**Background**

We are a service company that sets anchors in concrete for sprinkler, cable and duct lines. Our crews drill overhead from scaffolds all day, which is slow and hard on shoulders. We build our own field equipment and want a self-propelled drilling robot: a wheeled base with a covered industrial arm that drills the holes.

**Goals**

- Drill 10 mm holes up to 100 mm deep in ceilings up to 3.2 m, in walls up to 2.5 m and in floors, with our SDS-plus bits.
- Press with 300 N while drilling.
- Carry 6 kg at the bit beside its own drilling gear, for later attachments.
- Place holes within 5 mm of marks on the surface.
- Be ready to drill within 20 s of stopping.
- Travel at 1.2 m/s, climb short 15 % ramps and stop within 1 m.
- Work an 8-hour shift at an average draw of 2 kW, and recharge within 10 hours from a 230 V, 16 A socket.

**Constraints**

- 60 machines a year. Build cost aim: €90,000 each.
- Mass up to 1,450 kg, for site hoists.
- Passes door openings 1,000 mm wide. The chassis turns within an outer radius of 2 m.
- On-board supply of 48 V, with 6 kW for arm and drill.
- The arm ends in a tool face to ISO 9409-1-50-4-M6, so that our other tools fit.
- Works on level indoor floors in concrete dust, and is cleaned with light spray.
- Can be lashed on a truck for braking at 0.8 g.
- The battery can be changed from one side with no other equipment removed.
- Emergency stops within reach at the machine and in the operator's hand.

**Design reasoning**

**What a 3.2 m ceiling asks of the arm**

A 100 mm hole in a 3.2 m ceiling puts the bit's tip at 3,300 mm. The shoulder stands at 1,450, the lower arm is 720 long, and the wrist centre lies √(820² + 130²) = 830 from the elbow. Flange, adapter and drilling head add 105 + 7 + 542. The tip reaches 3,654.

I weigh two mounts. With the arm's foot on the deck, at 615, the machine is simpler, but everything drops by 355 and the tip ends at 3,299. A straight arm would just miss the bottom of the hole. So a welded pedestal lifts the foot to 970.

**Standing on its wheels while it drills**

Outriggers would allow a lighter base, but they must be set at every stop, against the 20 s limit. Weight has to do their work. With the arm out sideways, its weight (estimated) tips with 0.93 kN·m about the tyres' middle line, and 300 N of ceiling thrust adds 0.42. The rest of the machine holds with about 1,165 kg × 9.81 × 0.335 m = 3.8 kN·m. The controller limits acceleration to 1.4 kN·m of tilt.

The weight therefore lies low: a 170 kg battery on a belly plate 25.4 thick, which itself weighs 850 × 700 × 25.4 mm × 7.85 g/cm³ = 119 kg.

**Getting through the door and round the corner**

A 1,000 opening, less 50 of steering room a side and 130 for the charging plug that hangs at the left door, leaves a chassis 770 wide.

Skid steering needs no linkage, but turning on the spot scrubs with 0.7 × 12.6 kN × 0.68 m = 6.0 kN·m. Even four of the wheel drives would give only 2.2. So the front wheels steer, 88° on the inside of the bend and 65° outside. The turning centre falls close to the inner rear wheel, and the outer front corner runs at √(1,530² + 757²) = 1.71 m.

Turning the standing front wheels takes at most 0.7 × 12.6 kN × 0.037 m = 325 N·m, even with all the weight on them. The self-locking worm gearmotor gives 350.

Each front wheel has a 0.87 kW motor with a 45:1 hub gear and a spring brake. At 1.5 turns a second on 323 tyres it runs 1.52 m/s. A 15 % ramp needs 2.1 kN with rolling drag; the pair gives 3.3 at peak and 1.1 continuously, so ramps must be short.

**Six axes against their loads**

Weights of made pieces are estimates until weighed. The 6 kg sits at the bit.

| Axis | Worst steady load, N·m | Reducer, rated / peak | Motor through gearing |
|---|---|---|---|
| J1 | 300 N × 1.73 m = 519 | 980 / 2,450 | 1,160 |
| J2 | 1,100 weight + 300 × 1.55 = 1,565 | 1,600 / 4,000 | 2,000 |
| J3 | 380 weight + 300 × 0.83 = 630 | 600 / 1,500 | 720 |
| J4 | 93, head held crosswise | 118 / 304 | 300 |
| J5 | 9.81 × (20 kg × 0.28 m + 6 kg × 0.654 m) = 93 | 87 / 204 | 173 |
| J6 | 18 jammed bit + 13 camera box = 31 | 40 / 82 | 125 |

The reducers set the limits. J3 is over its rating when it drills a ceiling with a level forearm; with the forearm raised by 30° the wrist centre is 0.82 × cos 30° − 0.13 × sin 30° = 0.65 m out, and J3 takes 630 × 0.65 / 0.83 = 493. The arm controller keeps it raised so far at every ceiling. That takes the same 137 off J2, which then bears 1,428; with the forearm level it would pass by only 2 %, on estimated weights. J5 is over with the full 6 kg at the tip; with them 0.5 m from the wrist it takes 84, too near its 87 to count on before the head is weighed. The head must therefore lose 3 kg (93 − 9.81 × 3 × 0.28 = 85), which weighing must confirm, and its stiffness be worked out anew. The reducers' own bearings carry the links, at J5 with a ball bearing opposite, and their tilting ratings are to be confirmed.

The pedestal is a 260 × 160 box of 12.7 plate. Arm weight, thrust and acceleration bend it sideways with about 3.3 kN·m, which gives about 6 MPa, so stiffness governs it.

**Keeping hammer blows out of the wrist**

The arm gives the feed, but the hammer rides on two 10 mm rods with 30 of travel. Two springs press with 95 N at rest and about 300 N after 17. An inductive sensor reads the travel, and so the thrust, once the hammer's own weight is allowed for. The bit stands 130 out of its chuck, which covers a 100 mm hole. A 3D camera beside the hammer finds the marks.

**What each piece is made of at 60 a year**

The cost aim rules out dies. It leads to laser-cut plate, sand castings from simple patterns, and bought motors and reducers.

| Pieces | Material | Process and what it asks |
|---|---|---|
| Frame, pedestal | S235 | Laser-cut, welded; the arm's seat is faced before the pedestal joins the frame |
| Fenders, tie bar, crank, link | S355 | Laser-cut; fenders bent |
| Arm base, turret | Ductile iron | Sand cast, milled; about 2° draft, 3 mm stock |
| Lower arm, elbow, forearm, fork | A356 | Sand cast round cores, machined |
| Wrist body, hammer clamp, head nose | 6061-T6 | Milled |
| Kingpins, stub axles, J6 shaft | C45 | Turned |
| Hood, cabinets, doors, drive case | DC01 | Laser-cut, folded, coated |
| Head sides, camera box | 5052-H32 | Laser-cut; box walls bent |
| Belt and loop covers | PA12 | Sintered, no mould |
| Jacket | Coated fabric | Sections closed with zips and straps |

**Dust, cables and cloth on moving joints**

Drives and inverter stand in a closed case with a filter fan. The arm wears a jacket in sections, so no cloth is fast to two links. At J2 and J3, collars turn inside one another.

The harness rises through hollow J1. A 32 mm conduit loops round J2 and another round J3, each between a stay and a swivel on the joint's axis, so its length stays the same. A separate 24 mm conduit feeds the head and limits J6 to one turn.

**Power and stopping**

The battery holds 48 V × 400 Ah = 19.2 kWh. The controller plans arm moves to 5 kW; with 0.8 kW for the hammer, the inverter's 6 kW suffices. Stop buttons sit in the left cabinet's door, at the hood's rear and on the hand transmitter. The one at the left stands 840 above the floor; among the side door's switches it would stand at 418, too low to strike in a hurry. Wheels and arm brake on a ramp for 0.8 s, then spring brakes close. From full speed that takes 1.52 × 0.8 / 2 = 0.61 m and 196 N·m a wheel, under the 270 peak. Down a 15 % ramp the slope adds 150 N·m a wheel, too much for that peak. There the vehicle controller holds it to 0.6 m/s, which takes 0.96 + 1.86 = 2.8 kN of the pair's 3.3.

**Assembly and service**

The frame is welded, the kingpin tubes are bored in line, and the frame is painted. Axles, steering, electrics, hood and doors follow, then the arm from its base outward. The head is built on a bench and bolted to an adapter on the tool flange. The jacket goes on last.

The battery slides in on acetal runners through the right door. Its far foot hooks under two stops and two M10 screws hold the near one, so a change means opening the door, undoing those screws and unplugging the leads.

**Check against the brief**

| Target | Verdict |
|---|---|
| Ceilings 3.2 m, walls 2.5 m, floors | Met by length: tip reaches 3.65 m, and 3.35 with the forearm raised 30°; the wrist gets 1,140 ahead of the shoulder at a 2.5 m wall, and 1,265 with the bit 100 deep in the floor, where the turns of J2 and J3 are still to be checked |
| 10 × 100 mm holes, SDS-plus | Met; 130 of free bit |
| 300 N thrust | Met, on estimated weights, with the forearm raised 30° at ceilings; missed with it level and 6 kg aboard (J3 630 against 600) |
| 6 kg at the bit | Missed at the tip (J5 93 against 87); 84 at 0.5 m from the wrist, which hangs on the head's true weight |
| 5 mm placing; ready in 20 s | To be tested |
| 1.2 m/s; stop within 1 m | Met on the level: 1.52 m/s, 0.61 m; down a 15 % ramp held to 0.6 m/s, and stopping there to be tested |
| 15 % ramps | Force met at peak torque, 2.1 of 3.3 kN; grip, and how long the motors bear it, to be tested |
| 8 h at 2 kW; recharge in 10 h | Met by sum: 9.6 h when new, and 8 h until the battery has lost 17 % of its capacity; 400 Ah / 60 A = 6.7 h |
| 1,450 kg | Met: 1,280 |
| 1,000 opening | Met: 903 over the hanging plug |
| 2 m turning radius | Met for the chassis: 1.71 |
| 48 V, 6 kW; ISO tool face | Met; the face has the standard's screws, pin, 31.5 bore and 63 rim, 6 high. Behind it the tool flange stays 72 across, to centre on the reducer; at 72 throughout, tools that centre on the rim wouldn't fit |
| Dust and spray | To be tested |
| Lashing at 0.8 g | Met at the front: 10 kN, even on one 3 t ring; the rear plate's two tie-down holes to be tested |
| Battery change | Met for the battery's way out; unplugging its farthest lead, 583 inside the right door, to be tested |
| Emergency stops | Met: 840 above the floor in the left cabinet's door, 858 at the hood's rear, and in the hand |
| 60 a year, €90,000 | Not costed; plate, patterns without dies and bought drives serve it |

Weak spots that stay open:

- In the pose drawn the machine is about 2.27 m high and the head overhangs the front. A travel fold for low doors still has to be proven.
- The yoke plates hang 49.5 above the floor, though the belly clears 120, so every sill must be well under 49.5 or get a ramp; how high yours are is still to be asked, and what height the wheels climb is to be tested.
- With the wrist well bent, the controller keeps the camera box and the head's conduit from turning under the forearm.

The model that follows doesn't have the lighter head yet, and this holds up its release for building. The controllers' limits on tilt, arm power, forearm, ramp speed and wrist are software, and must work before the first machine drives or drills on your sites.

design.py (build123d, millimetres) builds the pieces and their assembly, and ends with product, the parts list, where each made piece names the folder of its shop programs. Its other words: bodies: what moves as one, the first standing still; joins: how the copies of a body hold; joints: a tree, each at 0 in the pose drawn; stops: copies that meet at the end of a range; loops: pins that close a linkage; couples: gears, screws, belts and cables; rolls: how it runs on the floor; springs: their two ends; cables: drawn only; order: each copy with the way it comes from, and how far; show: about six seconds of the product at work; along: threaded on before the wire is fixed; yearly: how many are made in a year; spec: the ratings, loads, sizes and flows of such a product; drives: what moves each axis; tools: tool points with their payload. Part 1 of 7:

FILE: design.py
"""Self-propelled drilling robot: a steered chassis, a jacketed six-axis arm and a hammer head with its camera."""

import contextlib
import functools
import math
from bisect import bisect
from itertools import accumulate, chain

from build123d import *


def ring(pcd, count, start=0, at=(0, 0)):
    return [(at[0] + pcd / 2 * math.cos(a), at[1] + pcd / 2 * math.sin(a)) for a in (math.radians(start + 360 * k / count) for k in range(count))]


def corners(dx, dy, at=(0, 0)):
    return [(at[0] + i * dx, at[1] + j * dy) for i in (-1, 1) for j in (-1, 1)]


# ---------------------------------------------------------------- main sizes
WHEELBASE, WIDTH, TYRE_D, TYRE_W, CLEARANCE = 1360, 770, 323, 100, 120
FRONT_X, REAR_X, DECK_Z = -850, 865, 615
J1_X, FOOT_Z = -610, 970  # the arm's foot on the pedestal
J2_OUT, J2_UP = 180, 480  # from the foot to the shoulder
LOWER_ARM_L, ELBOW_OFFSET, FOREARM_L, FLANGE_L = 720, 130, 820, 105
LEAN, DIP = 47.5, 13

J2_AT = Vector(J1_X - J2_OUT, 0, FOOT_Z + J2_UP)
LOWER_ARM_WAY = Vector(math.sin(math.radians(LEAN)), 0, math.cos(math.radians(LEAN)))
FOREARM_WAY = Vector(-math.cos(math.radians(DIP)), 0, -math.sin(math.radians(DIP)))
J3_AT = J2_AT + LOWER_ARM_WAY * LOWER_ARM_L
LOWER_ARM = Plane(J2_AT, x_dir=LOWER_ARM_WAY, z_dir=(0, 1, 0)).location  # X toward the elbow, Z along J2
ELBOW = Plane(J3_AT, x_dir=FOREARM_WAY, z_dir=(0, 1, 0)).location  # X toward the wrist, Y up, Z along J3
WRIST_AT = (ELBOW * Pos(FOREARM_L, ELBOW_OFFSET)).position

T2, T3, T5, T6, T10, T13, T16, T19, T25 = 1.9, 3.04, 4.76, 6.35, 9.53, 12.7, 15.88, 19.05, 25.4  # stock sheet and plate
LEAD, CORNER_GAP = 0.5, 0.6  # lead-in at seats and shaft ends; between the folded walls of a box
EDGE_BREAK = 0.4  # every laser-cut edge in metal is brushed back so far, before bending, welding and coating; it is drawn square
PASS = {3: 3.4, 4: 4.5, 5: 5.5, 6: 6.6, 8: 9, 10: 11, 12: 13.5, 16: 17.5}  # clearance holes
CAP_HEAD = {3: 5.5, 4: 7, 5: 8.5, 6: 10, 8: 13, 10: 16, 12: 18, 16: 24}  # ISO 4762
BUTTON_HEAD = {3: (5.7, 1.65), 4: (7.6, 2.2), 5: (9.5, 2.75), 6: (10.5, 3.3)}  # ISO 7380
CLINCH_HOLE = 5.4  # for a self-clinching nut M4
HEX_HEAD = {12: (18, 7.5), 16: (24, 10)}  # ISO 4017
CIRCLIP = 19, 1.2, 4, 2.6, 2, 4, 3.6  # DIN 471, 20: groove, thickness, lug, back, plier holes, width of a lug, gap
WASHER = {10: (10.5, 20, 2), 12: (13, 24, 2.5), 16: (17, 30, 3)}  # ISO 7089
THICK_WASHER = 13, 30, 6  # DIN 7349, M12
DOWEL, LARGE_DOWEL = (6, 16), (10, 24)  # ISO 2338
PITCH = {3: 0.5, 4: 0.7, 5: 0.8, 6: 1, 8: 1.25, 10: 1.5, 12: 1.75, 16: 2}
UP, DOWN = (Align.CENTER, Align.CENTER, Align.MIN), (Align.CENTER, Align.CENTER, Align.MAX)

# ---------------------------------------------------------------- frame
SIDE_Y = WIDTH / 2 - T10  # inner face of the side plates
UNDER_DECK_Z = DECK_Z - T13
FRONT_BAND_Z, REAR_BAND_Z = 392, 348
FRONT_POST_X, REAR_POST_X, BAY_X, BAY_TOP_Z = -493, 515, (-385, 465), 522  # the bay lies behind the side doors
BELLY_Y, BELLY_TOP_Z = 350, CLEARANCE + T25
AXLE_X, AXLE_Z, TRACK_Y = WHEELBASE / 2, TYRE_D / 2, (WIDTH - TYRE_W) / 2
CHEEK_Y = 262  # outer face of the rear axle's plates
LASHING_Y, LASHING_Z = 285, (505, 588)
LUG_Z, DOOR_PIN = (218, 437), (-408, 366)  # undersides of a side door's lugs; x and y of its pins
FRAME_LUG_Z = LUG_Z[0] + T10 + 3, LUG_Z[1] - T13  # the door hangs on the upper one, and the lower one keeps it from lifting
LATCH_Z, LATCH_SIZE, LATCH_THROW = 498, (58, 13), 15
DECK_CABLE_AT, DECK_CABLE_D, DECK_EARTH, REAR_EARTH, BULKHEAD_EARTH = (556, 40), 30, (-80, 10), (556, 170), (-280, 330)
BULKHEAD_CABLE_Y, BULKHEAD_CABLE_Z, FRAME_CABLE_D, NOSE_CABLE_Z, NOSE_CABLE_D = (-200, 0, 200), 550, 60, 760, 40
PEDESTAL_X, PEDESTAL_Y = (-715, -455), 80
TOP_PLATE_X, TOP_PLATE_Y = (-820, -410), 250
PLUG_NOTCH = -440, 105  # in its rear edge, for the fingers under the arm's plugs
FOOT_BOLTS, FOOT_DOWELS = corners(125, 125), [(-80, -135), (-80, 135)]  # a round pin places the foot, and a diamond pin clocks it
DIAMOND_LAND, DIAMOND_SHANK, PIN_DEPTH = 3, 8, 14  # the shank is n6; the head's shoulder lies on the seat
SMALL_DIAMOND_LAND, SMALL_PIN_DEPTH = 1.5, 8  # a straight diamond pin clocks each face of forearm, wrist and head that a pilot or a dowel places
PIN_HOLE, SMALL_PIN_HOLE = DIAMOND_SHANK - 0.02, DOWEL[0] - 0.02  # reamed under size, so that a shank stays tight and its lands can't turn
FOOT_SEAT_W, FOOT_SEAT_DEPTH = 336, 1  # faced when the pedestal is welded, before it goes on the deck
TOP_PLATE_CLAMPS = corners(150, 215)  # holes to hold it by while it is faced
PEDESTAL_TOP_Z = FOOT_Z + FOOT_SEAT_DEPTH - T19  # its underside
DECK_RIB_X = PEDESTAL_X[0] - T13, PEDESTAL_X[1] - T13
REAR_LASHING_AT, REAR_LASHING_D = (308, 358), 72  # tie-down holes, behind the rear wheels

# ---------------------------------------------------------------- steering and wheels
KINGPIN_Y, KINGPIN_D, KINGPIN_TUBE_D, BUSH_D, BUSH_L = 325, 45, 60.3, 50, 40
KINGPIN_HEAD, KINGPIN_NECK_D, KINGPIN_PLAY = (75, 9), 48, 0.1  # the head lies under the fender, with a fillet weld round it
FENDER_Z, FENDER_FLAT, FENDER_TIP, FENDER_R = 352, 106, 62, 21
FENDER_OUT, FENDER_IN, FENDER_IN_REAR = 45, 135, 90
TUBE_Z = (358, 622)
GREASE_HOLE, GREASE_HOLE_D = (-692, 420), 14  # in each side plate, for the grease gun's nozzle
NIPPLE = 6, 6.5, 7, 3  # DIN 3405 A, behind that hole: thread, its length, flats, head. Grease fills the tube, and leaves through the bushes to the thrust washer
# A washer and a shim lie between tube and cap. The shim is chosen from 0.5 to 2 to suit the fender's plate, 12.4 to 13.5 thick, and leaves the end play
CAP_WASHER, CAP_SHIM, END_PLAY = (46, 60, 1.5), (45, 55, 1.5), 0.3  # the shim is DIN 988
KINGPIN_END_Z = TUBE_Z[1] + CAP_WASHER[2] + CAP_SHIM[2] + END_PLAY
YOKE_IN = 58  # from the kingpin to the yoke's upright plate
STEER_ARM = (85, 6)  # the tie bar's pins: ahead of the kingpin, and outboard of it
TIE_PIN_D, POST_SHOULDER, TIE_BUSH = 20, 14, (23, 10)
CLIP_SEAT = 14  # from a post's shoulder to its circlip: the thickest plate and its paint take 13.7
TIE_BAR_Z = FENDER_Z + POST_SHOULDER
INNER_LOCK = 88
# A gearmotor on the steering deck turns a crank, and a link joins it to a post on the tie bar
STEERING_DECK_Z, TIE_BAR_POST_X, CRANK_R, LINK_L = 461, -40, STEER_ARM[0], 60
STEERING_AT = (TIE_BAR_POST_X - AXLE_X, 0)
LINK_Z = TIE_BAR_Z + T13 + POST_SHOULDER
CRANK_Z = LINK_Z + (T10 + T13) / 2 + POST_SHOULDER  # the link floats on the crank's post, to take up the frame's tolerance
WORM_CASE_D, WORM_MOTOR_D, WORM_MOTOR_X, WORM_MOTOR_AT = 150, 80, (-60, 210), (55, 50)
CRANK_SCREWS, STEERING_SCREWS = ring(70, 6, 30), [(s * 85, y) for s in (-1, 1) for y in (-60, 115)]
RIM_D, RIM_W, HUB_D, WHEEL_BOLTS = 258, 96, 180, ring(215, 5, 60)
TREADS, TREAD_W, TREAD_L, TREAD_DEPTH, SIPE = 26, 8, 34, 6, 3
DRIVE_D, DRIVE_BOLTS, TERMINAL_BOLTS = 150, ring(172, 6), [(-38, 135), (38, 135)]
# A wheel's cable leaves its terminal box by an elbow behind it, and loops in a sleeve to a clip on the bulkhead: 570 long, of which full lock takes 490
TERMINAL_W, TERMINAL_PORT, TERMINAL_ELBOW = 104, (88, 66), (25, 30, 22, 36)  # over the axle and off the plate; thread, body, and the length of each leg
P_CLIP, WHEEL_CLIP_AT = (16, 10.3, 16), (100, 420)  # bore, its height, and from it to the screw; y and z
WHEEL_LEAD, WHEEL_LOOP = [(-435, 160, 532)], [(-445, 78, 320), (-550, 38, 308), (-632, 58, 385), (-630, 160, 392)]
STUB_BOLTS, HUB_CAP_SCREWS = ring(95, 6), ring(90, 6, 30)
TAPER_BORE, TAPER_D, TAPER_W, TAPER_Z = 35, 72, 18.25, (-45, -3)  # 30207; z from the middle of the tyre outward
HUB_END_Z, CUP_SEAT = 31, TAPER_D - 0.06
HUB_CASTING = [(0, -57), (106, -57), (110, -26), (122, -20), (232, -16), (237, -12), (238, -5), (237, 2), (184, 2), (183, 11), (124, 13), (110, 18), (108, HUB_END_Z + 2), (0, HUB_END_Z + 2)]

# ---------------------------------------------------------------- doors, cabinets, hood
DOOR_X, DOOR_TOP_Z, DOOR_RETURN = (-382, 461), 518, 22
RECESS_AT, RECESS_SIZE = (-108.5, 390.5), (337, 125, 37)
PLUG_HOLE, PULL_AT, PULL_SIZE, LATCH_X = (151, 392), (375, 438), (112, 58), 415
PANEL = {"display": (-188, 386), "key": (-112, 358), "button": (-62, 372), "isolator": (-4, 392)}
CABINET_X, CABINET_BACK_Y, CABINET_L, CABINET_H, CABINET_D = -535, 90, 460, 325, 119
PLINTH, CABINET_DOOR_D = 35, 20
CABINET_SCREWS, CABINET_CABLE_X, CABINET_CABLE_D = [(-60, 60), (120, 60)], 187, 72  # along the floor and from the back
HINGE_Y, HINGE_SCREWS, LOCK_AT, LOCK_TONGUE_Z = (-84, 114), (-11, 11), (160, 10), -29.2
LEFT_STOP_AT = -190, 62.5  # in the left cabinet's door, 840 above the floor
SEAL_T, SEAL_LEG = 1.6, 4  # in the gap of 1 round a cabinet's door
RAIL_Y, RAIL_L, RAIL_SCREWS = 75, 380, (-175, 175)  # DIN rail 35 x 7.5
RAIL_UNITS = {"left": {"Circuit breaker": (54, 75, -125), "Safety relay": (67.5, 100, -56), "Vehicle controller": (120, 75, 45), "Hammer relay": (36, 75, 135)},
              "right": {"Computer": (120, 100, -80), "Ethernet switch": (45, 90, 30), "Radio receiver": (45, 90, 88), "Fuse block": (62, 60, 143)}}  # width, depth, place
BOARD_AT, BOARD_SIZE, BOARD_HOLES, BOARD_CHANNELS = (0, -70), (120, 80), corners(55, 35), (-16, 10, 36)
HOOD_X, HOOD_Y, HOOD_TOP_Z, HOOD_LIP, HOOD_CORNER = (-278, 590), 300, 902, 32, 32
HOOD_SCREWS, HOOD_SCREW_Z = (-255, 132, 520), 627
ANTENNA_AT, REAR_STOP_Z = (556, 262), 858
NOSE_Z, NOSE_X, NOSE_SCREWS = (647, 858), (-812, -772), [(-703, 690), (-703, 820)]  # the sloped box before the pedestal
NOSE_SLOPE = math.hypot(NOSE_X[1] - NOSE_X[0], NOSE_Z[1] - NOSE_Z[0])
NOSE_LEAN = math.degrees(math.atan2(NOSE_X[1] - NOSE_X[0], NOSE_Z[1] - NOSE_Z[0]))
NOSE_FACE = Plane((NOSE_X[0], 0, NOSE_Z[0]), x_dir=(0, -1, 0), z_dir=(NOSE_Z[0] - NOSE_Z[1], 0, NOSE_X[1] - NOSE_X[0]))
CORD_FACE, CORD_TURN = Plane((0, 24, -40), x_dir=(1, 0, 0), z_dir=(0, -4, 5)), 22
SENSOR_AT, SENSOR_SIZE, BEACON_X, BEACON_RIBS = (-42, 168), (44, 46), -746, (28, 42, 56)
# The electrics: length, width and height, and where each stands (x, y, turn). The charger hangs behind the rear bulkhead (y, z, turn).
UNITS = {"Charger": ((400, 280, 90), [(0, 330, 0)]), "Traction controller": ((260, 80, 140), [(-190, -300, 0)]), "Contactor box": ((140, 80, 120), [(110, -300, 0)]),
         "Steering driver": ((110, 70, 60), [(330, -300, 0)]), "Battery": ((440, 740, 345), [(40, 0, 90)]), "Inverter": ((480, 220, 190), [(256, 150, 0)]),
         "Converter": ((160, 100, 60), [(-85, 165, 90)]), "Arm controller": ((180, 160, 110), [(415, -155, 90)]),
         "Large servo drive": ((190, 85, 200), [(x, -155, 90) for x in (-180, -80, 20)]),
         "Small servo drive": ((170, 55, 170), [(x, -155, 90) for x in (120, 195, 270)]), "Braking resistor": ((215, 40, 60), [(560, -140, 90)])}
ON_BELLY, IN_DRIVE_CASE, UNIT_FOOT = ("Traction controller", "Contactor box", "Steering driver"), ("Inverter", "Converter", "Arm controller", "Large servo drive", "Small servo drive"), 4
# The battery slides in through the right door, on two runners and between two guides, until its far foot lies under two stops; two screws hold its near foot
RUNNER_W, RUNNER_T, RUNNER_END_Y, RUNNER_SCREWS = 50, THICK_WASHER[2], -236, (-190, -20, 150, 320)
BATTERY_GUIDE_W, BATTERY_GUIDE_GAP, BATTERY_LEAD_IN = 25, 2, (14, 70)
BATTERY_STOP = 14, 18, 28  # its back, its lip and its height
# A shut case under the hood keeps dust and spray from the drives and the inverter. A filter fan blows through it, and each cable has a sealed way
DRIVE_CASE_X, DRIVE_CASE_Y, DRIVE_CASE_H = (-236, 526), 282, 272
LID_RIM, LID_GAP, LID_SEAL, LID_SCREWS, LID_SCREW_Z = 34, 3, (12, 4.5), (-300, 0, 300), 255  # the seal is squeezed by a third
LID_PLAY = 1, 0.5  # a side, along and across: the welded corners of lid and case can't spring, and both are coated
CASE_FAN_SIZE, CASE_FAN_AT, EXIT_FILTER_AT, RESISTOR_GLAND_AT = 177, (172, 135), (-155, 135), (-20, 190)  # y, and height over the deck
ENTRY_FLANGE, ENTRY_HOLE, ENTRY_SCREWS, DECK_ENTRY_AT, FRONT_ENTRY_AT = (147, 58, 5), (112, 36), corners(66, 16), (60, 2), (-8, 146)
ENTRY_WAYS = {"Deck entry plate": {8: (9, 12, 15, 7, 15, 12), -10: (4, 4, 4, 4, 4, 4, 5, 5, 5, 6, 6)}, "Front entry plate": {8: (13, 13, 11), -10: (8, 7, 7, 4)}}  # rows of cables

# ---------------------------------------------------------------- arm: but for the apron it lies under the jacket
STOCK, DRAFT = 3, math.tan(math.radians(2))  # on the castings
# Servo motors: flange, its thickness, spigot, its height, shaft, its length, its shoulder, length, bolt circle, screw.
SERVO = {"J1": (130, 12, 110, 5, 22, 38, 6, 215, 145, 8), "J2": (130, 12, 110, 5, 24, 55, 6, 280, 145, 8), "J3": (130, 12, 110, 5, 22, 55, 6, 195, 145, 8),
         "J4": (80, 8, 70, 3, 19, 35, 4, 165, 90, 6), "J5": (60, 7, 50, 3, 14, 17, 5.5, 130, 70, 5)}
# Cycloidal reducers: carrier, case, flange, length, flange from and to below the output face, case screws (circle, count, size), carrier screws.
CYCLOID = {"J2": (180, 202, 238, 104, 27, 52, (220, 12, 10), (140, 12, 12)), "J3": (130, 151, 183, 70, 26, 46, (167, 12, 8), (100, 12, 10))}
CARRIER_DOWEL = {"J2": (46, 0), "J3": (30, 0)}  # the seat centres a carrier, so a diamond pin clocks it, at J1 too; its relief looks toward the axis
O_RING_RAMP = 2, 30  # depth and angle of the lead-in for a reducer's O-ring; the angle is the chamfer tool's
J1_CARRIER, J1_CASE, J1_FLANGE, J1_FLANGE_Z, J1_MOTOR_X, J1_TUBE_D, J1_BAND_W = 180, 216, 264, (18, 38), 92.5, 50, 32
J1_CASE_SCREWS, J1_CARRIER_SCREWS, J1_DOWEL = ring(240, 12, 15), ring(140, 8, 22.5), (70, 0)
# Strain wave units: flange, its thickness, body, depth, output height, length, bore, shaft, output, input end, and (circle, count, size) of flange, output and input screws.
WAVE = {"J4": (147, 11, 115, 32.5, 25, 65.5, 36, 44, 97, 54, (132, 12, 5), (72, 12, 5), (45, 6, 4)),
        "J5": (115, 9, 90, 27.5, 21, 55.5, 29, 35, 76, 42, (102, 12, 4), (57, 12, 4), (35.5, 6, 3)),
        "J6": (95, 8, 74, 25.5, 19, 51.5, 21, 26, 62, 34, (84, 12, 3), (46, 8, 4), (27.5, 6, 3))}
RATIO = {"J1": 140, "J2": 160, "J3": 120, "J4": 80, "J5": 100, "J6": 100}
J1_GEARS = 80, 12  # teeth of the centre gear and of its pinion
BASE_H, BASE_PILOT, FOOT_T, BASE_WALL_Z, BASE_PAD_X, BASE_PAD_W, BASE_PAD_H = 215, 4, 26, 191, 164, 196, 102
SPOT_FACE_D, SPOT_FACE_Z, INNER_SPOT_FACE_Z = 32, FOOT_T - 2, BASE_WALL_Z + 2
PAD_ROOM = 140, 172, 92  # cored out behind the plugs: how far back, width, height
# The plugs of J1 to J3, and those of J4 to J6 and the head: flange, hole, half the screws' pitch, screw, length, places on the pad.
BASE_PLUGS = {"Base plug": (52, 32, 21, 4, 90, [(y, 29) for y in (-66, 0, 66)]), "Small base plug": (35, 20, 13.5, 3, 64, [(y, 80) for y in (-69, -23, 23, 69)])}
PLUG_NUTS = {"Base plug": (40, 46), "Small base plug": (23, 27)}  # round connectors M40 and M23: thread and coupling nut
TURRET_Z = FOOT_Z + BASE_H - BASE_PILOT + J1_FLANGE_Z[1]
TURRET_J2, TURRET_PAD_Z, TURRET_ROOM_Z, TURRET_TOP_Z = (-J2_OUT, J2_AT.Z - TURRET_Z), 90, 54, 70
CARRIER_Y, BOSS_Y, J2_MOTOR_Y, J3_MOTOR_Y = 110, 107, -18, -10
UPRIGHT = Plane((0, 0, 0), x_dir=(0, 0, 1), z_dir=(0, 1, 0))
TURRET_COLUMN = [(24, -122, -40, -60, 60, 3, 0), (70, -160, -44, -46, 52, 3, 0), (120, -228, -48, -26, 50, 3.5, 0), (170, -275, -58, -15, 52, 4, 0), (215, -292, -68, -12, 50, 4, 0)]
TURRET_MOTOR_SEAT = [(20, 44, 116, -40, 40, 3, 0), (50, 34, 146, -60, 60, 5, 0), (74, 28, 162, -70, 70, 8, 0), (TURRET_PAD_Z + 2 * STOCK, 28, 162, -70, 70, 8, 0)]
TURRET_POCKET, TURRET_WEB = [(-62, 76, 7), (-62, 128, 7), (-160, 82, 6)], 20
APRON_X, APRON_SCREWS, GREASE_PORTS = -138, [(-14, 22), (14, 22)], [(0, -85), (0, 85)]
J1_DRAIN_Z, J2_PORTS, J3_PORT_Z, J4_PORT_X = 45, [(0, -82), (0, 82)], 24, 188  # each gear room takes grease at one plug and lets it out at another
MARK_D, MARK_DEPTH = 3.5, 3
LOWER_ARM_MID, LOWER_ARM_WALL = 165, 8
LOWER_ARM_ROWS = [(x, -w, w, z0, z1, n, LOWER_ARM_MID) for x, w, z0, z1, n in (
    (-120, 120, 122, 212, 4), (10, 120, 122, 212, 4), (130, 98, 124, 208, 3.5), (300, 74, 128, 204, 3), (480, 64, 128, 200, 3), (620, 76, 126, 200, 3.5), (712, 90, 124, 200, 4), (810, 90, 124, 200, 4))]
LOWER_ARM_ENDS = dict(start=(120, "z"), end=(90, "z"))
# Its hubs: x, boss radius, opening, floor's diameter and height, height of the cover's face, the cover's screws.
HUBS = {"J2": (0, 100, 170, 166, 128, 215, ring(184, 6, 30)), "J3": (LOWER_ARM_L, 77, 126, 124, 126, 215, ring(140, 6, 30))}
LOWER_ARM_LUGS, ELBOW_LUGS, LUG_HOLE = [(230, 96), (590, 86)], [*ring(226, 1, 105), *ring(226, 1, 215)], 8  # cast on, to clamp the piece for milling
# The trunk conduit goes round J2 and J3 in a loop, from a stay on the reducer's case to a swivel on the joint's axis, so that its length never changes.
TRUNK_D, SWIVEL = 32, (40, 48)
STAYS = {"J2": (ring(414, 1, 30)[0], T3), "J3": ((143, ELBOW_OFFSET), T5)}  # its eye, and its thickness
J2_EYE, J3_EYE = J2_AT + Vector(STAYS["J2"][0][0], 0, -STAYS["J2"][0][1]), (ELBOW * Pos(*STAYS["J3"][0])).position
GEAR_CASE_X, GEAR_ROOM_X, PINION_WALL_X, GEAR_MODULE, GEAR_TEETH, GEAR_X = (162, 235), 175, 221, 1.5, (66, 42), (184.5, 198)
J4_MOTOR_Y = ELBOW_OFFSET + GEAR_MODULE * sum(GEAR_TEETH) / 2
ELBOW_NECK = [(20, -72, 80, -8, 44, 4, 0), (90, -34, 94, -9, 32, 4, 0), (150, 22, 100, -18, 22, 4, 0), (200, 56, 100, -20, 20, 3, 0)]
# The head's conduit is gripped by a swivel fitting at each end, and by a holder on the fork's ear and one on the head. A holder's ball tilts 25 each way, and lets the conduit turn
HOLDER, HOLDER_STUD, HOLDER_TILT = (110, 16, 42, 18), (8, 15), 20  # from its seat to the conduit, the post, the ring and its width; the stud; how the ball stands
EAR_HOLDER, HEAD_HOLDER = ((622, 0), -10), ((90, T16 / 2), -70)  # where each stands, and how its ring is turned
CONDUIT_SWIVEL = 32, 38, 22  # thread, body, height
J3_RIM_H, J4_TUBE_D, CONDUIT_D, CONDUIT_Y, CONDUIT_SCREWS = 13, 32, 24, 328, [(32, -16), (32, 16)]
FOREARM_X, FOREARM_FLANGE, FOREARM_TUBE, FOREARM_SCREWS = (280, 540), (128, 13), (88, 74), ring(110, 8, 22.5)
FOREARM_DOWEL_R = 55
FORK_ROWS = [(FOREARM_X[1] - 2 * STOCK, -65, 65, -65, 65, 2, 0), (562, -65, 65, -65, 65, 2, 0), (600, -59, 80, -59, 59, 3, 0), (645, -55, 92, -55, 55, 4, 0), (712, -55, 92, -55, 55, 4, 0)]
FORK_ROOM = [(556, -46, 46, -46, 46, 2, 0), (600, -47, 68, -48, 48, 3, 0), (645, -46, 82, -47, 47, 4, 0), (703, -46, 82, -47, 47, 4, 0)]
WRIST_HALF, FORK_NEAR, FORK_FAR, J5_MOTOR_X = 52, 100, 62, FOREARM_L - 160
J5_SEAT = WRIST_HALF - 2 + WAVE["J5"][4]
J5_OUTLET, J5_PLUG_X, J5_PLUG_Y, J5_SLACK = (-34.5, 0, -58), (558, 600), 8, (56, 3)  # the slack lies in the forearm as a loose coil: its diameter and turns
EAR_AT, EAR_CABLE_D, J5_BEARING_SEAT, J6_BEARING_SEAT, GEAR_PILOT = (657, 0), 24, 47.02, 26.02, WAVE["J4"][9] + 0.15
J5_WASHER, J6_WASHER = (41, 46.6, 1.5), (21.4, 25.6, 1)  # wave washers as fitted; the outer rings of both support bearings slide against them
EAR_SCREWS, EAR_DOWELS, MOTOR_PLATE_SCREWS = corners(32, 28, EAR_AT), [(EAR_AT[0], -32), (EAR_AT[0], 32)], corners(30, 36)
BELT_COVER_SCREWS, BELT_COVER_H = [(724, -52.5), (724, 52.5), (856, -42), (856, 42)], 30
FORK_CLAMPS = [(732, -32), (732, 32)]  # holes to clamp the fork for milling, plugged afterwards
PULLEYS, BELT_Y, BELT_W = {"motor": (24, 37.1), "reducer": (32, 49.8)}, 107, 9  # HTD 5M: teeth and diameter
WRIST_TOP_Z, J6_SEAT_Z, STATOR_Z, SHIELD_Z, WRIST_NECK_D = 40, -77, -34, (11, 22), 98
TRUNNION_BORE, TRUNNION_L, J6_LEAD_HOLE = 14.5, 27, (0, -26)
# Beyond its plug J6's cable is two leads. They go twice round the trunnion under a cover, and a gland grips them in its end, so J5 only opens and closes the coil
LEAD_D, LEAD_PITCH, TRUNNION_GLAND = 4.5, 5, (16, 15, 6)  # thread, height, length of the thread
COIL_TURNS, COIL_BEND, COIL_IN = 2, 14, 16  # the bend out of the coil, and how far from the axis the leads turn in to the gland
COIL_R = math.hypot(COIL_IN, COIL_BEND) + COIL_BEND
LOOP_COVER, LOOP_COVER_SCREWS, EAR_END = (96, 37, 2.5), [(-53, 0), (53, 0)], (59, 50)  # diameter, height, wall; the ear's length beyond the axis, and half its width
EAR_LEAD = Pos(*EAR_AT) * Rot(0, 0, -math.degrees(math.asin(COIL_R / (FOREARM_L - EAR_AT[0]))))  # along its X the cable runs from the ear's hole to the coil
LOOP_COVER_WAY = 11, 15  # the leads' way in: its width across them, and its height
EAR_CLIP = EAR_LEAD * Pos(70, P_CLIP[2]) * Rot(0, 0, 90)
GLAND_SEAT_Z = WRIST_HALF + TRUNNION_L - 4 - FORK_FAR
COIL_START = EAR_LEAD.orientation.Z - 90
COIL_END = COIL_START + math.degrees(math.atan2(COIL_BEND, COIL_IN))
WRIST_CAP_SCREWS, TRUNNION_SCREWS, BRAKE_SCREWS, ENCODER_SCREWS = ring(83, 4, 45), ring(80, 4, 45), ring(48, 3, 90), ring(30, 2)
TOOL_SCREWS, TOOL_DOWEL, TOOL_PILOT, TOOL_RIM = ring(50, 4, 45), (25, 0), 31.5, (63, 6)  # ISO 9409-1-50-4-M6; the rim's diameter and height

# ---------------------------------------------------------------- head: z = 0 is the top of its plate
CASE_X, CASE_Y, WING_X, WING_Z, NOSE_TOP_Z, NOSE_LOW_Z, NOSE_BEVEL = (-58, 72), 60, 212, (-120, -90), -285, -344, 15
CASE_IN = CASE_Y - T5
# The head is built on a bench, and screwed from above to an adapter that stays on the tool flange
ADAPTER_SIZE, ADAPTER_T, ADAPTER_BOSS, ADAPTER_SCREWS, ADAPTER_DOWEL = (128, 92), 7, (70, 8), corners(56, 38), (56, 0)
FAN_AT, FAN_SIZE, OUTLET_Z, OUTLETS = (160, -50), 60, -240, (70, 6, 12, 6)  # air goes in at the far side and out at the back; slots, their pitch and number
WIPER, WIPER_SEAT = (48, 58, 12), 5  # the collar under the nose. Its lip shuts the nose's mouth, and lies on the chuck through the whole feed
CASE_POSTS = [(198, -32), (198, -74), (56, -222)]
CASE_SCREWS = {"top": [(x, -T16 / 2) for x in (-40, 40, 110, 180)], "front": [(CASE_X[0] + T10 / 2, z) for z in (-70, -240)], "nose": [(-36, -300), (50, -300)]}
HAMMER_CABLE_AT, HAMMER_CABLE_D, HAMMER_SOCKET = (38, -90), 16, (-29, -21, -132)
EYE_BOLTS = [(104, -83), (31, -199)]
GUIDE_RODS, GUIDE_D, FEED, HAMMER_TOP_Z, HAMMER_NECK_D, CHUCK_Z, BIT_TIP_Z = [(-12, -42), (-12, 42)], 10, 30, -50, 50, (-412, -346), -542
SPRING_WIRE, SPRING_D, SPRING_COILS, SPRING_FREE = 2.8, 16.5, 41, 208.5  # the pair presses with 95 N at rest, 300 N after 17 of the feed, and 450 N at its end
BUFFER, ROD_SEAT, ROD_SCREW = (10.5, 24, 10), (15, 10), 5  # a ring round each rod takes the slide's return; the rods' seats in nose and plate; the screw under each
BUFFER_SEAT = BUFFER[1] + 0.5, 2  # each ring stands in a spot face of the nose
BUFFER_Z = NOSE_TOP_Z - BUFFER_SEAT[1]
CLAMP_Z = BUFFER_Z + BUFFER[2]
SLIDE_BUSH, SLIDE_BUSH_SEAT, CLAMP_BACK_X = (19, 55), 16, -33
SLIDE_BUSH_Z = CLAMP_Z + T19 - SLIDE_BUSH_SEAT
SPRING_SEAT = 22, 19.5, 39.5, 2  # a cup over each bush takes the spring's force down to the clamp: outside, bore, its depth, floor
SPRING_Z = CLAMP_Z + T19 + sum(SPRING_SEAT[2:])
SPRING_FITTED = -T16 - SPRING_Z
FEED_SENSOR, FEED_SENSOR_SCREWS = (21, 70, 14), [(0, -22), (0, 22)]
FEED_SENSOR_Z = NOSE_TOP_Z + 1 + FEED_SENSOR[1] / 2  # just over the nose, so that the middle of the clamp stays in its range through the whole feed
BOX_X, BOX_Y, BOX_Z, BOX_R = (-301, -135), 188, (-272, 3), 30
POST, POST_L, BEAM_X, BEAM, BEAM_SCREWS = 12.7, 20, -189, 38.1, corners(11.5, 11.5)
BOX_POSTS = [at for s in (-1, 1) for at in ((-260, s * (BOX_Y - T2 - POST / 2)), (BOX_X[1] - T2 - POST / 2, s * 162))]  # welded inside both rims, for floor and lid
CAMERA_X, CAMERA_LENSES, CAMERA_SCREWS, BOX_GLAND = -222, (-110, 0, 110), corners(32, 58), (-236, 110)
JUNCTION_BOX, JUNCTION_Y, JUNCTION_SCREWS, JUNCTION_SOCKETS = (100, 30, 18), 20, [(-42, 0), (42, 0)], {"camera": -25, "fan": 0, "sensor": 25}  # on the beam's front
CAMERA_SUPPLY = BEAM_X - (BEAM + JUNCTION_BOX[2]) / 2, JUNCTION_Y + JUNCTION_SOCKETS["camera"]  # the socket for its 24 V
GLAND_END = Pos(0, 0, 12) * Rot(0, 45, 0) * Pos(0, 0, 28)  # where the conduit leaves its elbow
# The corners of the conduit that brings J2's cable over the shoulder
SHOULDER_CONDUIT = [(-474, -62, 1548), (-458, -30, 1638), (-650, -30, 1650), (-720, -30, 1585)]
# The head's conduit passes these points from grip to grip. 820 of it wind round the forearm for J4, and 800 round the wrist for J5 and J6,
HEAD_CONDUIT = {"J4": [(-640, 25, 2155), (-585, 285, 1985), (-660, 290, 1905), (-790, 175, 1910)],
                "wrist": [(-965, 220, 1875), (-1010, 345, 1705), (-935, 370, 1675), (-850, 325, 1730), (-910, 230, 1810)],
                "head": [(-1055, 135, 1712), (-1120, 105, 1742), (-1208, 102, 1830)]}


# ---------------------------------------------------------------- jacket
# Coated fabric in sections that overlap at the joints. A section is two panels that meet in a seam; it lies over a
# few rounds (y, z, radius) in each row along X, as cloth lies over the corners of what it covers.
CLOTH_T = 1
PART_Y = 100  # the lower arm and its sleeve turn beyond this plane, turret and elbow before it
SHOULDER_SEAM_Y = PART_Y - 3
SLEEVE_SEAM_Y, SLEEVE_CUFF_Y = 164, 109
HEM_Z = 1190
# No cloth is fast to both sides of J5. A cheek on each side of the fork overlaps a band that turns with the wrist, and a flap closes the sleeve behind it
CHEEK_EDGE_Y, WRIST_BAND_R, WRIST_BAND_W, WRIST_CUFF_L, WRIST_CUFF_Z, FLAP_L = 51, 82, 100, 92, -90, 90
WRIST_BAND_FOOT = Vector(WRIST_CUFF_L / 2, WRIST_CUFF_Z)
WRIST_BAND_TURN = math.degrees(math.atan2(WRIST_BAND_FOOT.Y, WRIST_BAND_FOOT.X) + math.acos(WRIST_BAND_R / WRIST_BAND_FOOT.length))  # where it leaves its round
STRAP_T = 1
# At J2 and J3 a collar stands on each of the two facing cuffs. One turns inside the other, so that the reducer's seal is covered: their bores and height
COLLARS, COLLAR_H = {"Shoulder": 208, "J2": 214, "Elbow": 160, "J3": 166}, 9

# X is the height, Y the product's x, Z the product's y from the seam.
SHOULDER_ROWS = [
    (HEM_Z, (-715, -60, 160), (-665, -165, 180), (-585, -130, 190)),
    (1228, (-730, -50, 150), (-668, -165, 172), (-585, -130, 180)),
    (1262, (-770, -40, 135), (-690, -175, 160), (-582, -130, 172)),
    (1305, (-830, -15, 115), (-735, -225, 135), (-578, -150, 172)),
    (1365, (-875, 0, 92), (-785, -335, 98), (-572, -160, 166)),
    (1440, (-892, 0, 78), (-790, -352, 94), (-568, -160, 152)),
    (1515, (-875, 0, 78), (-786, -345, 92), (-560, -135, 122)),
    (1562, (-850, 0, 76), (-775, -305, 82), (-545, -110, 104)),
    (1595, (-815, 0, 74), (-760, -170, 72), (-580, -70, 88)),
    (1624, (-770, 0, 66), (-740, -60, 60), (-650, -15, 60)),
    (1638, (-742, 0, 42), (-725, -12, 42), (-690, 0, 42)),
    (1646, (-726, 0, 22), (-716, 0, 22), (-706, 0, 22))]
WAIST_ROWS = [
    (HEM_Z, (-700, 0, 130), (-615, 0, 150), (-560, 0, 130)),
    (1228, (-690, 0, 108), (-615, 0, 124), (-540, 0, 110)),
    (1260, (-682, 0, 72), (-610, 0, 90), (-520, 0, 72)),
    (1288, (-672, 0, 40), (-610, 0, 52), (-540, 0, 40)),
    (1304, (-660, 0, 14), (-610, 0, 16), (-560, 0, 14))]
# X runs along the lower arm from J2, Y across it, Z is the product's y from the seam.
SLEEVE_ROWS = [
    (-166, (-8, 0, 14), (8, 0, 14), (0, 0, 14)),
    (-158, (-22, 6, 34), (22, 6, 34), (0, -6, 34)),
    (-128, (-56, 20, 52), (56, 20, 52), (0, -50, 52)),
    (-70, (-90, 26, 56), (90, 26, 56), (0, -150, 104)),
    (0, (-102, 28, 58), (102, 28, 58), (0, -190, 138)),
    (80, (-86, 26, 58), (102, 26, 58), (0, -130, 108)),
    (165, (-72, 22, 50), (94, 22, 50), (0, 0, 48)),
    (260, (-66, 18, 48), (70, 18, 48), (0, 0, 48)),
    (370, (-66, 16, 47), (52, 16, 47), (0, 0, 47)),
    (480, (-70, 16, 47), (46, 16, 47), (0, 0, 47)),
    (575, (-70, 16, 47), (66, 16, 47), (0, 0, 47)),
    (650, (-66, 19, 48), (76, 19, 48), (0, -50, 86)),
    (720, (-62, 19, 48), (66, 19, 48), (0, -160, 108)),
    (775, (-46, 18, 48), (48, 18, 48), (0, -110, 80)),
    (812, (-22, 14, 42), (22, 14, 42), (0, -20, 42)),
    (828, (-8, 0, 14), (8, 0, 14), (0, 0, 14))]
# X is the product's x, Y the height, Z the product's -y.
ELBOW_ROWS = [
    (-720, (1984, 0, 90), (1956, 0, 90), (1965, 2, 90), (1965, 0, 90)),
    (-660, (2030, 0, 84), (1935, 0, 88), (1975, 24, 90), (1975, 0, 90)),
    (-595, (2095, 0, 72), (1868, 0, 80), (1980, 50, 90), (1990, 0, 89)),
    (-556, (2196, 0, 62), (1852, 0, 74), (1980, 68, 88), (1990, 0, 89)),
    (-470, (2212, 0, 62), (1864, 0, 74), (1960, 100, 88), (2030, -44, 76)),
    (-400, (2192, 0, 66), (1884, 0, 76), (1935, 126, 90), (2010, -76, 88)),
    (-330, (2140, 0, 68), (1882, 0, 76), (1908, 140, 98), (1960, -130, 92)),
    (-259, (2086, 0, 70), (1880, 0, 74), (1916, 148, 106), (1936, -170, 114)),
    (-190, (2030, 0, 68), (1890, 0, 66), (1930, 134, 98), (1936, -120, 86)),
    (-150, (1992, 0, 60), (1906, 0, 56), (1936, 90, 68), (1936, -25, 56)),
    (-126, (1958, 0, 38), (1926, 0, 38), (1938, 30, 38), (1938, 0, 38)),
    (-118, (1944, 0, 14), (1936, 0, 14), (1940, 0, 14), (1940, 0, 14))]
FOREARM_ROWS = [
    (-1000, (1924, -50, 55), (1866, -48, 54), (1923, 99, 53), (1866, 97, 52)),
    (-960, (1932, -50, 56), (1872, -48, 56), (1928, 98, 54), (1874, 98, 54)),
    (-900, (1950, -46, 56), (1884, -44, 56), (1942, 99, 54), (1890, 99, 54)),
    (-850, (1968, -28, 58), (1902, -26, 58), (1948, 91, 58), (1918, 91, 58)),
    (-790, (1976, -14, 68), (1932, -12, 68), (1956, 44, 68), (1940, 44, 68)),
    (-740, (1976, 0, 78), (1954, 0, 78), (1959, 4, 78), (1959, 4, 78)),
    (-690, (1970, 0, 66), (1970, 0, 66), (1970, 0, 66), (1970, 0, 66))]
WRIST_ROWS = [
    (-1178, (1878, 0, 14), (1870, 0, 14), (1876, 0, 14), (1872, 0, 14)),
    (-1171, (1886, -30, 34), (1868, -30, 34), (1884, 36, 32), (1866, 36, 32)),
    (-1150, (1896, -52, 50), (1860, -52, 46), (1890, 92, 46), (1862, 92, 46)),
    (-1120, (1906, -72, 54), (1844, -72, 50), (1902, 102, 50), (1842, 102, 48)),
    (-1085, (1910, -74, 54), (1838, -74, 50), (1911, 104, 50), (1836, 102, 48)),
    (-1040, (1916, -70, 54), (1852, -70, 52), (1916, 102, 52), (1850, 100, 50)),
    FOREARM_ROWS[0]]
# Folds fan out from a point: (x, way round the panel, folds in a full turn, height, from and to this distance).
SHOULDER_FOLDS = [(2900, 480, 110, 10, 1625, 1800), (1700, 1000, 16, 4, 260, 520)]
WAIST_FOLDS = [(2900, 230, 110, 5, 1625, 1800)]
SLEEVE_FOLDS = [(900, -100, 28, 5, 260, 780), (-60, 150, 9, 3, 70, 300)]
ELBOW_FOLDS = [(-960, 150, 18, 4, 230, 520)]
FOREARM_FOLDS = [(-1100, 0, 17, 4, 130, 420)]
WRIST_FOLDS = [(-1180, 330, 10, 4, 40, 180)]
# Single creases: their height, then the points that they run through.
SHOULDER_CREASES = [
    (13, (1620, -790, -125), (1575, -860, -210), (1520, -905, -220), (1440, -915, -235), (1335, -890, -255), (1235, -820, -240)), (-10, (1585, -860, -165), (1515, -915, -185), (1425, -920, -205), (1325, -895, -220), (1225, -835, -210)),
    (-7, (1550, -910, -130), (1380, -935, -145), (1255, -880, -115)), (-7, (1555, -915, -80), (1360, -945, -85), (1245, -890, -60)),
    (-6, (1410, -930, -180), (1315, -900, -175), (1245, -855, -160)), (-8, (1355, -965, -5), (1295, -930, -30), (1245, -890, -20)),
    (-6, (1500, -950, -35), (1395, -960, -35), (1320, -940, -55)), (11, (1510, -895, -270), (1425, -900, -305), (1380, -880, -360), (1370, -835, -420), (1395, -710, -410)),
    (-11, (1395, -900, -280), (1350, -880, -335), (1335, -820, -385), (1355, -720, -405)), (-14, (1395, -885, -345), (1440, -870, -400), (1500, -840, -420)),
    (9, (1425, -895, -320), (1460, -880, -375), (1525, -855, -395)), (-9, (1565, -835, -350), (1525, -830, -415), (1470, -825, -435)),
    (-9, (1420, -820, -440), (1395, -765, -440), (1430, -640, -375)), (-7, (1260, -760, -315), (1310, -720, -365), (1375, -650, -380)),
    (-6, (1325, -875, -285), (1285, -825, -290), (1255, -785, -300)), (-7, (1560, -865, -280), (1510, -895, -285), (1455, -900, -300)),
    (-6, (1270, -640, -325), (1315, -600, -335), (1370, -565, -340)), (7, (1560, -880, -120), (1590, -830, -165), (1598, -760, -205), (1590, -690, -200)),
    (7, (1351, -964, -3), (1359, -952, -54), (1367, -942, -105), (1377, -916, -202)),  # a seam across its front
    (-8, (1250, -900, 0), (1250, -895, -70), (1254, -870, -170), (1256, -820, -275), (1258, -720, -330)),  # these two: the stitching over the frill
    (-8, (1256, -820, -275), (1258, -720, -330), (1260, -600, -325), (1258, -500, -282), (1258, -425, -190), (1258, -415, -90))]
ELBOW_CREASES = [
    (-11, (-510, 2080, 130), (-540, 1960, 160), (-485, 1855, 105)), (7, (-485, 2220, 65), (-485, 2100, 125), (-515, 1955, 170), (-430, 1840, 95)),
    (-9, (-715, 1895, 60), (-670, 1950, 100), (-560, 2035, 140)), (8, (-715, 1930, 80), (-660, 2030, 95), (-525, 2175, 80)),
    (-8, (-715, 1990, 85), (-675, 2075, 60), (-565, 2195, 65)), (-7, (-715, 1945, 90), (-645, 2005, 115), (-540, 2110, 110)),
    (-9, (-715, 1880, 45), (-645, 1870, 70), (-570, 1890, 110), (-560, 1970, 155)), (-8, (-640, 1840, 40), (-565, 1830, 75), (-420, 1825, 65)),
    (-9, (-375, 2050, 160), (-370, 1930, 225), (-300, 1880, 235)), (-5, (-405, 2040, 165), (-425, 1925, 205), (-350, 1820, 160)),
    (-6, (-275, 2055, 140), (-300, 1985, 210), (-290, 1930, 240)), (6, (-300, 2070, 135), (-335, 1925, 235), (-285, 1825, 190))]
FOREARM_CREASES = [
    (-7, (-955, 1965, 130), (-925, 1925, 145), (-900, 1895, 145)), (-7, (-900, 1925, 145), (-935, 1870, 145), (-955, 1835, 120)),
    (6, (-930, 1985, 100), (-885, 1990, 120), (-755, 2040, 30)), (-6, (-960, 1940, 145), (-955, 1875, 145), (-955, 1835, 120)),
    (-6, (-1160, 1935, 10), (-1175, 1875, 30), (-1170, 1810, 15)), (-7, (-1170, 1915, 35), (-1165, 1880, 95), (-1130, 1855, 145)),
    (-7, (-1175, 1870, 40), (-1165, 1840, 85), (-1140, 1830, 125)), (-6, (-1175, 1910, 15), (-1180, 1885, 10), (-1175, 1845, 5)),
    (7, (-1025, 1955, 130), (-1090, 1895, 150), (-1105, 1810, 125)), (-7, (-1100, 1875, 150), (-1070, 1840, 145), (-1015, 1825, 125)),
    (5, (-1160, 1930, 40), (-1155, 1910, 115), (-1115, 1890, 150)),
    (8, (-760, 2040, 30), (-900, 1986, 127), (-988, 1973, 127), (-1083, 1913, 157), (-1116, 1855, 149), (-1085, 1796, 111))]  # the last is a piped seam
CREASE_W = 16
FLAT_ENDS = {"Shoulder panel": 436, "Left elbow panel": 239, "Outer sleeve panel": 100}  # round patches close the cloth over the ends of J2 and J3, so far from the seam
SKIRT_TOP_Z = 1183
SKIRT_SIDE = [(150, SKIRT_TOP_Z), (166, 1125), (180, 1086), (190, 1066), (198, 1051), (205, 1037), (212, 1020), (217, 1004), (222, 988), (227, FOOT_Z)]  # radius, height
SKIRT_REAR = [(150, SKIRT_TOP_Z), (160, 1125), (176, 1086), (214, 1078), (272, 1100), (308, 1168), (356, 1178), (404, 1143), (440, 1060), (466, FOOT_Z)]  # over the plugs
# The straps that draw the cuffs tight: the diameter that each lies round, and its width.
STRAPS = {"Skirt": (280.4, 8), "Shoulder": (CYCLOID["J2"][1], 6), "J2": (2 * HUBS["J2"][1] + 0.4, 6), "J3": (2 * HUBS["J3"][1] + 0.4, 6), "Elbow": (CYCLOID["J3"][1], 6),
          "Forearm": (FOREARM_TUBE[0], 26), "Wrist": (WAVE["J6"][2], 6)}
SKIRT_PLEATS, SKIRT_PLEAT_H, SKIRT_REAR_ANGLE = 13, 9, 46
SKIRT_SEAM, SKIRT_SEAM_H = (94, 124), 7  # down the left skirt, from and to this angle from the rear
# The hem of each side: its height, and its radius at angles from the rear. The left one hangs over the pedestal's plate; both are level, not wavy
SKIRT_HEM = {-1: (FOOT_Z - 13, [(0, 466), (12, 462), (30, 400), (44, 338), (51, 332), (58, 310), (66, 289), (76, 273), (90, 267), (108, 279), (122, 311), (130, 337), (138, 300), (147, 267),
                                (158, 242), (170, 230), (180, 228)]),
             1: (FOOT_Z + FOOT_SEAT_DEPTH, [(0, 466), (12, 462), (30, 350), (46, 250), (70, 236), (140, 236), (180, 228)])}
SHOULDER_PLACE = Plane((0, SHOULDER_SEAM_Y, 0), x_dir=(0, 0, 1), z_dir=(0, 1, 0)).location
SIDE_VIEW = Plane.XZ.location
SLEEVE_PLACE = LOWER_ARM * Pos(0, 0, SLEEVE_SEAM_Y)
# Each panel: its rows, its side of the seam, its folds and creases, and the size of its cells along and across.
PANELS = {"Shoulder panel": (SHOULDER_ROWS, -1, SHOULDER_FOLDS, SHOULDER_CREASES, 18, 15), "Waist panel": (WAIST_ROWS, 1, WAIST_FOLDS, [], 24, 24),
          "Inner sleeve panel": (SLEEVE_ROWS, -1, SLEEVE_FOLDS, [], 19, 28), "Outer sleeve panel": (SLEEVE_ROWS, 1, SLEEVE_FOLDS, [], 24, 24),
          "Left elbow panel": (ELBOW_ROWS, 1, [], ELBOW_CREASES, 17, 15), "Right elbow panel": (ELBOW_ROWS, -1, ELBOW_FOLDS, [], 17, 30),
          "Left forearm panel": (FOREARM_ROWS, 1, FOREARM_FOLDS, FOREARM_CREASES, 16, 15), "Right forearm panel": (FOREARM_ROWS, -1, FOREARM_FOLDS, [], 16, 22),
          "Left wrist panel": (WRIST_ROWS, 1, [], FOREARM_CREASES, 15, 15), "Right wrist panel": (WRIST_ROWS, -1, WRIST_FOLDS, [], 15, 22)}
# Where a panel is cut off for a cuff: the plane, which looks toward what stays.
CUFF_CUTS = {"Inner sleeve panel": Plane.XY.offset(SLEEVE_CUFF_Y - SLEEVE_SEAM_Y), "Right elbow panel": Plane.XY.offset(-SHOULDER_SEAM_Y),
             "Left wrist panel": Plane.XY.offset(CHEEK_EDGE_Y), "Right wrist panel": Plane.YX.offset(CHEEK_EDGE_Y)}
# The holes that are punched for conduits, swivels and a holder: middle, way in, diameter.
ELBOW_EYELET, HOLDER_EYELET = ((-578, 2198, 0), (1, 0.23, 0), 46), ((-894.5, 1923, -102), (0, 0, 1), 20)

EYELETS = {"Shoulder panel": [((1578, -474, -148), (-1, 0.2, -0.3), 32), ((1617, -678, -127), (-0.7, -1, 0), 32)], "Left elbow panel": [ELBOW_EYELET], "Right elbow panel": [ELBOW_EYELET],
           "Outer sleeve panel": [((x, 0, FLAT_ENDS["Outer sleeve panel"]), (0, 0, -1), 50) for x, *_ in HUBS.values()], "Right forearm panel": [HOLDER_EYELET]}
EYELET_DEPTH = 56


# ---------------------------------------------------------------- features that many pieces have
def facing(origin, normal):
    """A plane with this outward normal. Its x is the piece's x, or the piece's y if the normal lies along x."""
    return Plane(origin, x_dir=(0, 1, 0) if abs(normal[0]) == 1 else (1, 0, 0), z_dir=normal)


def top(z):
    return Plane.XY.offset(z)


def under(z):
    return facing((0, 0, z), (0, 0, -1))


def holes(face, spots, d, depth):
    with Locations(face), Locations(*spots):
        Cylinder(d / 2, depth, align=DOWN, mode=Mode.SUBTRACT)


def seat(face, spot, d, depth):
    """A bored seat with its lead-in."""
    holes(face, [spot], d, depth)
    with Locations(face), Locations(spot):
        Cone(d / 2 - LEAD, d / 2 + LEAD, 2 * LEAD, align=DOWN, mode=Mode.SUBTRACT)


def ramp(face, d):
    """The lead-in of a bore that an O-ring enters."""
    depth, angle = O_RING_RAMP
    with Locations(face):
        Cone(d / 2, d / 2 + depth * math.tan(math.radians(angle)), depth, align=DOWN, mode=Mode.SUBTRACT)


def block(x, y, z, mode=Mode.ADD):
    """A box between pairs of coordinates."""
    with Locations((min(x), min(y), min(z))):
        Box(*(abs(b - a) for a, b in (x, y, z)), align=(Align.MIN,) * 3, mode=mode)


def barrel(d, low, high, at=(0, 0), on=Plane.XY, mode=Mode.ADD):
    with Locations(on), Locations((*at, min(low, high))):
        Cylinder(d / 2, abs(high - low), align=UP, mode=mode)


def outline(points):
    """A face in XY through corners (x, y) or (x, y, radius)."""
    face = Face(Wire.make_polygon([p[:2] for p in points]))
    for x, y, radius in (p for p in points if len(p) == 3):
        face = face.fillet_2d(radius, [min(face.vertices(), key=lambda v: math.hypot(v.X - x, v.Y - y))])
    return face if face.normal_at().Z > 0 else -face


def round_two(first, second):
    """The face inside a cord that is drawn round two circles (x, radius) on the X axis."""
    a = math.asin((second[1] - first[1]) / (second[0] - first[0]))
    rise = lambda x, r, s: (x - r * math.sin(a), s * r * math.cos(a))
    with BuildSketch() as sketch:
        for x, r in (first, second):
            with Locations((x, 0)):
                Circle(r)
        add(outline([rise(*first, -1), rise(*second, -1), rise(*second, 1), rise(*first, 1)]))
    return sketch.sketch


def half_section(points, lead=LEAD):
    """The half section of a turned piece, (diameter, z) anticlockwise, with every outside edge broken."""
    points, broken = [Vector(d / 2, z) for d, z in points], []
    for a, b, c in zip(points[-1:] + points, points, points[1:] + points[:1]):
        sharp = lead and b.X > 0 and (b - a).normalized().cross((c - b).normalized()).Z > 0.9 and min((b - a).length, (c - b).length) > 2.5 * lead
        broken += [b + (a - b).normalized() * lead, b + (c - b).normalized() * lead] if sharp else [b]
    return Plane.XZ * outline([(p.X, p.Y) for p in broken])


def strip(points, t, radius=None):
    """The section of a bent sheet: one face runs through the points, and the metal lies to their left."""
    radius, points = radius or t, [Vector(p) for p in points]
    left = [Vector(a.Y - b.Y, b.X - a.X).normalized() for a, b in zip(points, points[1:])]
    near, far = [tuple(points[0])[:2]], [tuple(points[0] + left[0] * t)[:2]]
    for p, u, v in zip(points[1:], left, left[1:]):
        inward = u.cross(v).Z > 0
        near.append((p.X, p.Y, radius + t * inward))
        far.append((*tuple(p + (u + v) * (t / (1 + u.dot(v))))[:2], radius + t * (not inward)))
    return outline(near + [tuple(points[-1])[:2], tuple(points[-1] + left[-1] * t)[:2]] + far[::-1])


def tray(length, width, depth, t):
    """A sheet on XY with four walls folded up and closed corners."""
    x, y, bend = length / 2, width / 2, 2 * t
    extrude(Plane.XZ * strip([(-x, depth), (-x, 0), (x, 0), (x, depth)], t), y - bend, both=True)
    extrude(Plane.YZ * strip([(-y, depth), (-y, 0), (y, 0), (y, depth)], t), x - bend, both=True)
    for s in (-1, 1):
        block((s * x, s * (x - t)), (-y, y), (bend + t, depth))
        block((t + CORNER_GAP - x, x - t - CORNER_GAP), (s * y, s * (y - t)), (bend + t, depth))


def tapped(face, spots, d, depth):
    """The threads of a bought piece, for the list of pieces."""
    return [{"male": False, "d": d, "pitch": PITCH[d], "from": tuple(face.from_local_coords((x, y, 0))), "to": tuple(face.from_local_coords((x, y, -depth)))} for x, y in spots]


# ---------------------------------------------------------------- standard parts
def make_screw(kind, d, length):
    with BuildPart() as screw:
        shank = [(0, -length), (0.8 * d, -length), (d, 0.1 * d - length)]
        if kind == "cap":
            head, high = [(d, 0), (CAP_HEAD[d], 0), (CAP_HEAD[d], 0.9 * d), (CAP_HEAD[d] - 0.2 * d, d), (0, d)], d
        elif kind == "button":
            wide, high = BUTTON_HEAD[d]
            head = [(d, 0), (wide, 0), (wide, 0.15 * high), (0.88 * wide, 0.45 * high), (0.68 * d + 1, high), (0, high)]
        elif kind == "sunk":
            head, high = [(d, -0.62 * d), (2.24 * d, 0), (0, 0)], 0
        else:
            head, high = [(d, 0), (0, 0)], 0
        revolve(half_section(shank + head, 0), Axis.Z)
        if kind == "hex":
            with BuildSketch():
                RegularPolygon(HEX_HEAD[d][0] / 2, 6, major_radius=False)
            extrude(amount=HEX_HEAD[d][1])
        else:
            with BuildSketch(top(high)):
                RegularPolygon({"cap": 0.4, "set": 0.25}.get(kind, 0.3) * d, 6, major_radius=False)
            extrude(amount=-0.4 * d, mode=Mode.SUBTRACT)
    return screw.part


def make_ring(bore, outside, width):
    """Bushes, washers, bearing rings and the like, standing on z = 0."""
    with BuildPart() as piece:
        barrel(outside, 0, width)
        Hole(bore / 2, 2 * width)
    return piece.part


def make_bearing_ring(bore, outside, width, race):
    outer = bore > race
    with BuildPart() as piece:
        add(make_ring(bore, outside, width))
        with BuildSketch(top(width / 2)):
            Circle(outside / 2)
            Circle(race / 2 - 1 + 0.05 * outer, mode=Mode.SUBTRACT)
        extrude(amount=width / 6 - 0.05 * outer, both=True, mode=Mode.ADD if outer else Mode.SUBTRACT)
    return piece.part


def make_nut(d, flats, high):
    with BuildPart() as nut:
        with BuildSketch():
            RegularPolygon(flats / 2, 6, major_radius=False)
        extrude(amount=high)
        Hole(d / 2, 2 * high)
    return nut.part


def make_flange_nut():
    with BuildPart() as nut:
        add(make_nut(6, 10, 6))
        revolve(half_section([(6, 0), (14.2, 0), (14.2, 1.1), (10, 2), (6, 2)], 0), Axis.Z)
    return nut.part


def make_flange_bolt():
    with BuildPart() as bolt:
        with BuildSketch():
            RegularPolygon(5, 6, major_radius=False)
        extrude(amount=6.6)
        revolve(half_section([(0, -12), (4.8, -12), (6, -11.4), (6, 0), (14.2, 0), (14.2, 1.1), (10, 2), (0, 2)], 0), Axis.Z)
    return bolt.part


def make_clinch_nut():
    with BuildPart() as nut:
        revolve(half_section([(4, -0.9), (CLINCH_HOLE, -0.9), (CLINCH_HOLE, 0), (7.9, 0), (7.9, 2), (4, 2)], 0), Axis.Z)
    return nut.part


def make_weld_stud():
    with BuildPart() as stud:
        revolve(half_section([(0, 0), (7.5, 0), (7.5, 1), (6, 1), (6, 12), (0, 12)]), Axis.Z)
    return stud.part


def make_circlip():
    groove, thick, lug, back, hole, wide, gap = CIRCLIP
    inner, across = groove / 2, (gap + wide) / 2
    with BuildPart() as clip:
        with BuildSketch() as flat:
            with Locations((0, 0.2 * back)):
                Circle(inner + 0.8 * back)
            with Locations((-across, -0.6 * inner), (across, -0.6 * inner)):
                Rectangle(wide, inner + lug, align=(Align.CENTER, Align.MAX))
            Circle(inner + lug, mode=Mode.INTERSECT)
            Circle(inner, mode=Mode.SUBTRACT)
            Rectangle(gap, inner + 2 * lug, align=(Align.CENTER, Align.MAX), mode=Mode.SUBTRACT)
            fillet(flat.vertices(), 0.15 * back)
            down = math.sqrt((inner + lug - hole) ** 2 - across ** 2)
            with Locations((-across, -down), (across, -down)):
                Circle(hole / 2, mode=Mode.SUBTRACT)
        extrude(amount=thick)
    return clip.part


def make_grommet(hole, wall):
    """Its flange lies on z = 0, and its sleeve goes through the wall below."""
    with BuildPart() as grommet:
        revolve(half_section([(hole - 4, -wall - 2), (hole, -wall - 2), (hole, 0), (hole + 6, 0), (hole + 6, 2), (hole - 4, 2)]), Axis.Z)
    return grommet.part


def make_shaft_seal(shaft, outside, width):
    """The lip lies on the shaft at z = width."""
    with BuildPart() as seal:
        revolve(half_section([(shaft + 3, 0), (outside, 0), (outside, width), (outside - 3, width), (outside - 3, 1.5), (shaft + 5, 1.5), (shaft + 4, width - 1),
                              (shaft, width - 1), (shaft, width - 2.5)], 0), Axis.Z)
    return seal.part


def make_gland(thread, body, bore, ways=((0, 0),), high=22, long=10):
    with BuildPart() as gland:
        with BuildSketch():
            RegularPolygon(body / 2, 6, major_radius=False)
        extrude(amount=6)
        revolve(half_section([(0, -long), (thread, -long), (thread, 6), (body - 2, 6), (body - 2, 0.73 * high), (bore + 2 * ways[0][0] + 3, high), (0, high)], 0), Axis.Z)
        holes(top(high), ways, bore, high + long)
    return gland.part


def make_p_clip():
    """It lies on z = 0 with its screw at the origin, and holds a cable along Y."""
    bore, high, reach = P_CLIP
    with BuildPart() as clip:
        extrude(outline([(-reach, -6), (6, -6, 4), (6, 6, 4), (-reach, 6)]), 1.8)
        barrel(2 * high - 0.2, -7.2, 7.2, (-reach, high), Plane.XZ)
        barrel(bore, -7.2, 7.2, (-reach, high), Plane.XZ, Mode.SUBTRACT)
        holes(top(1.8), [(0, 0)], 5.3, 1.8)
    return clip.part
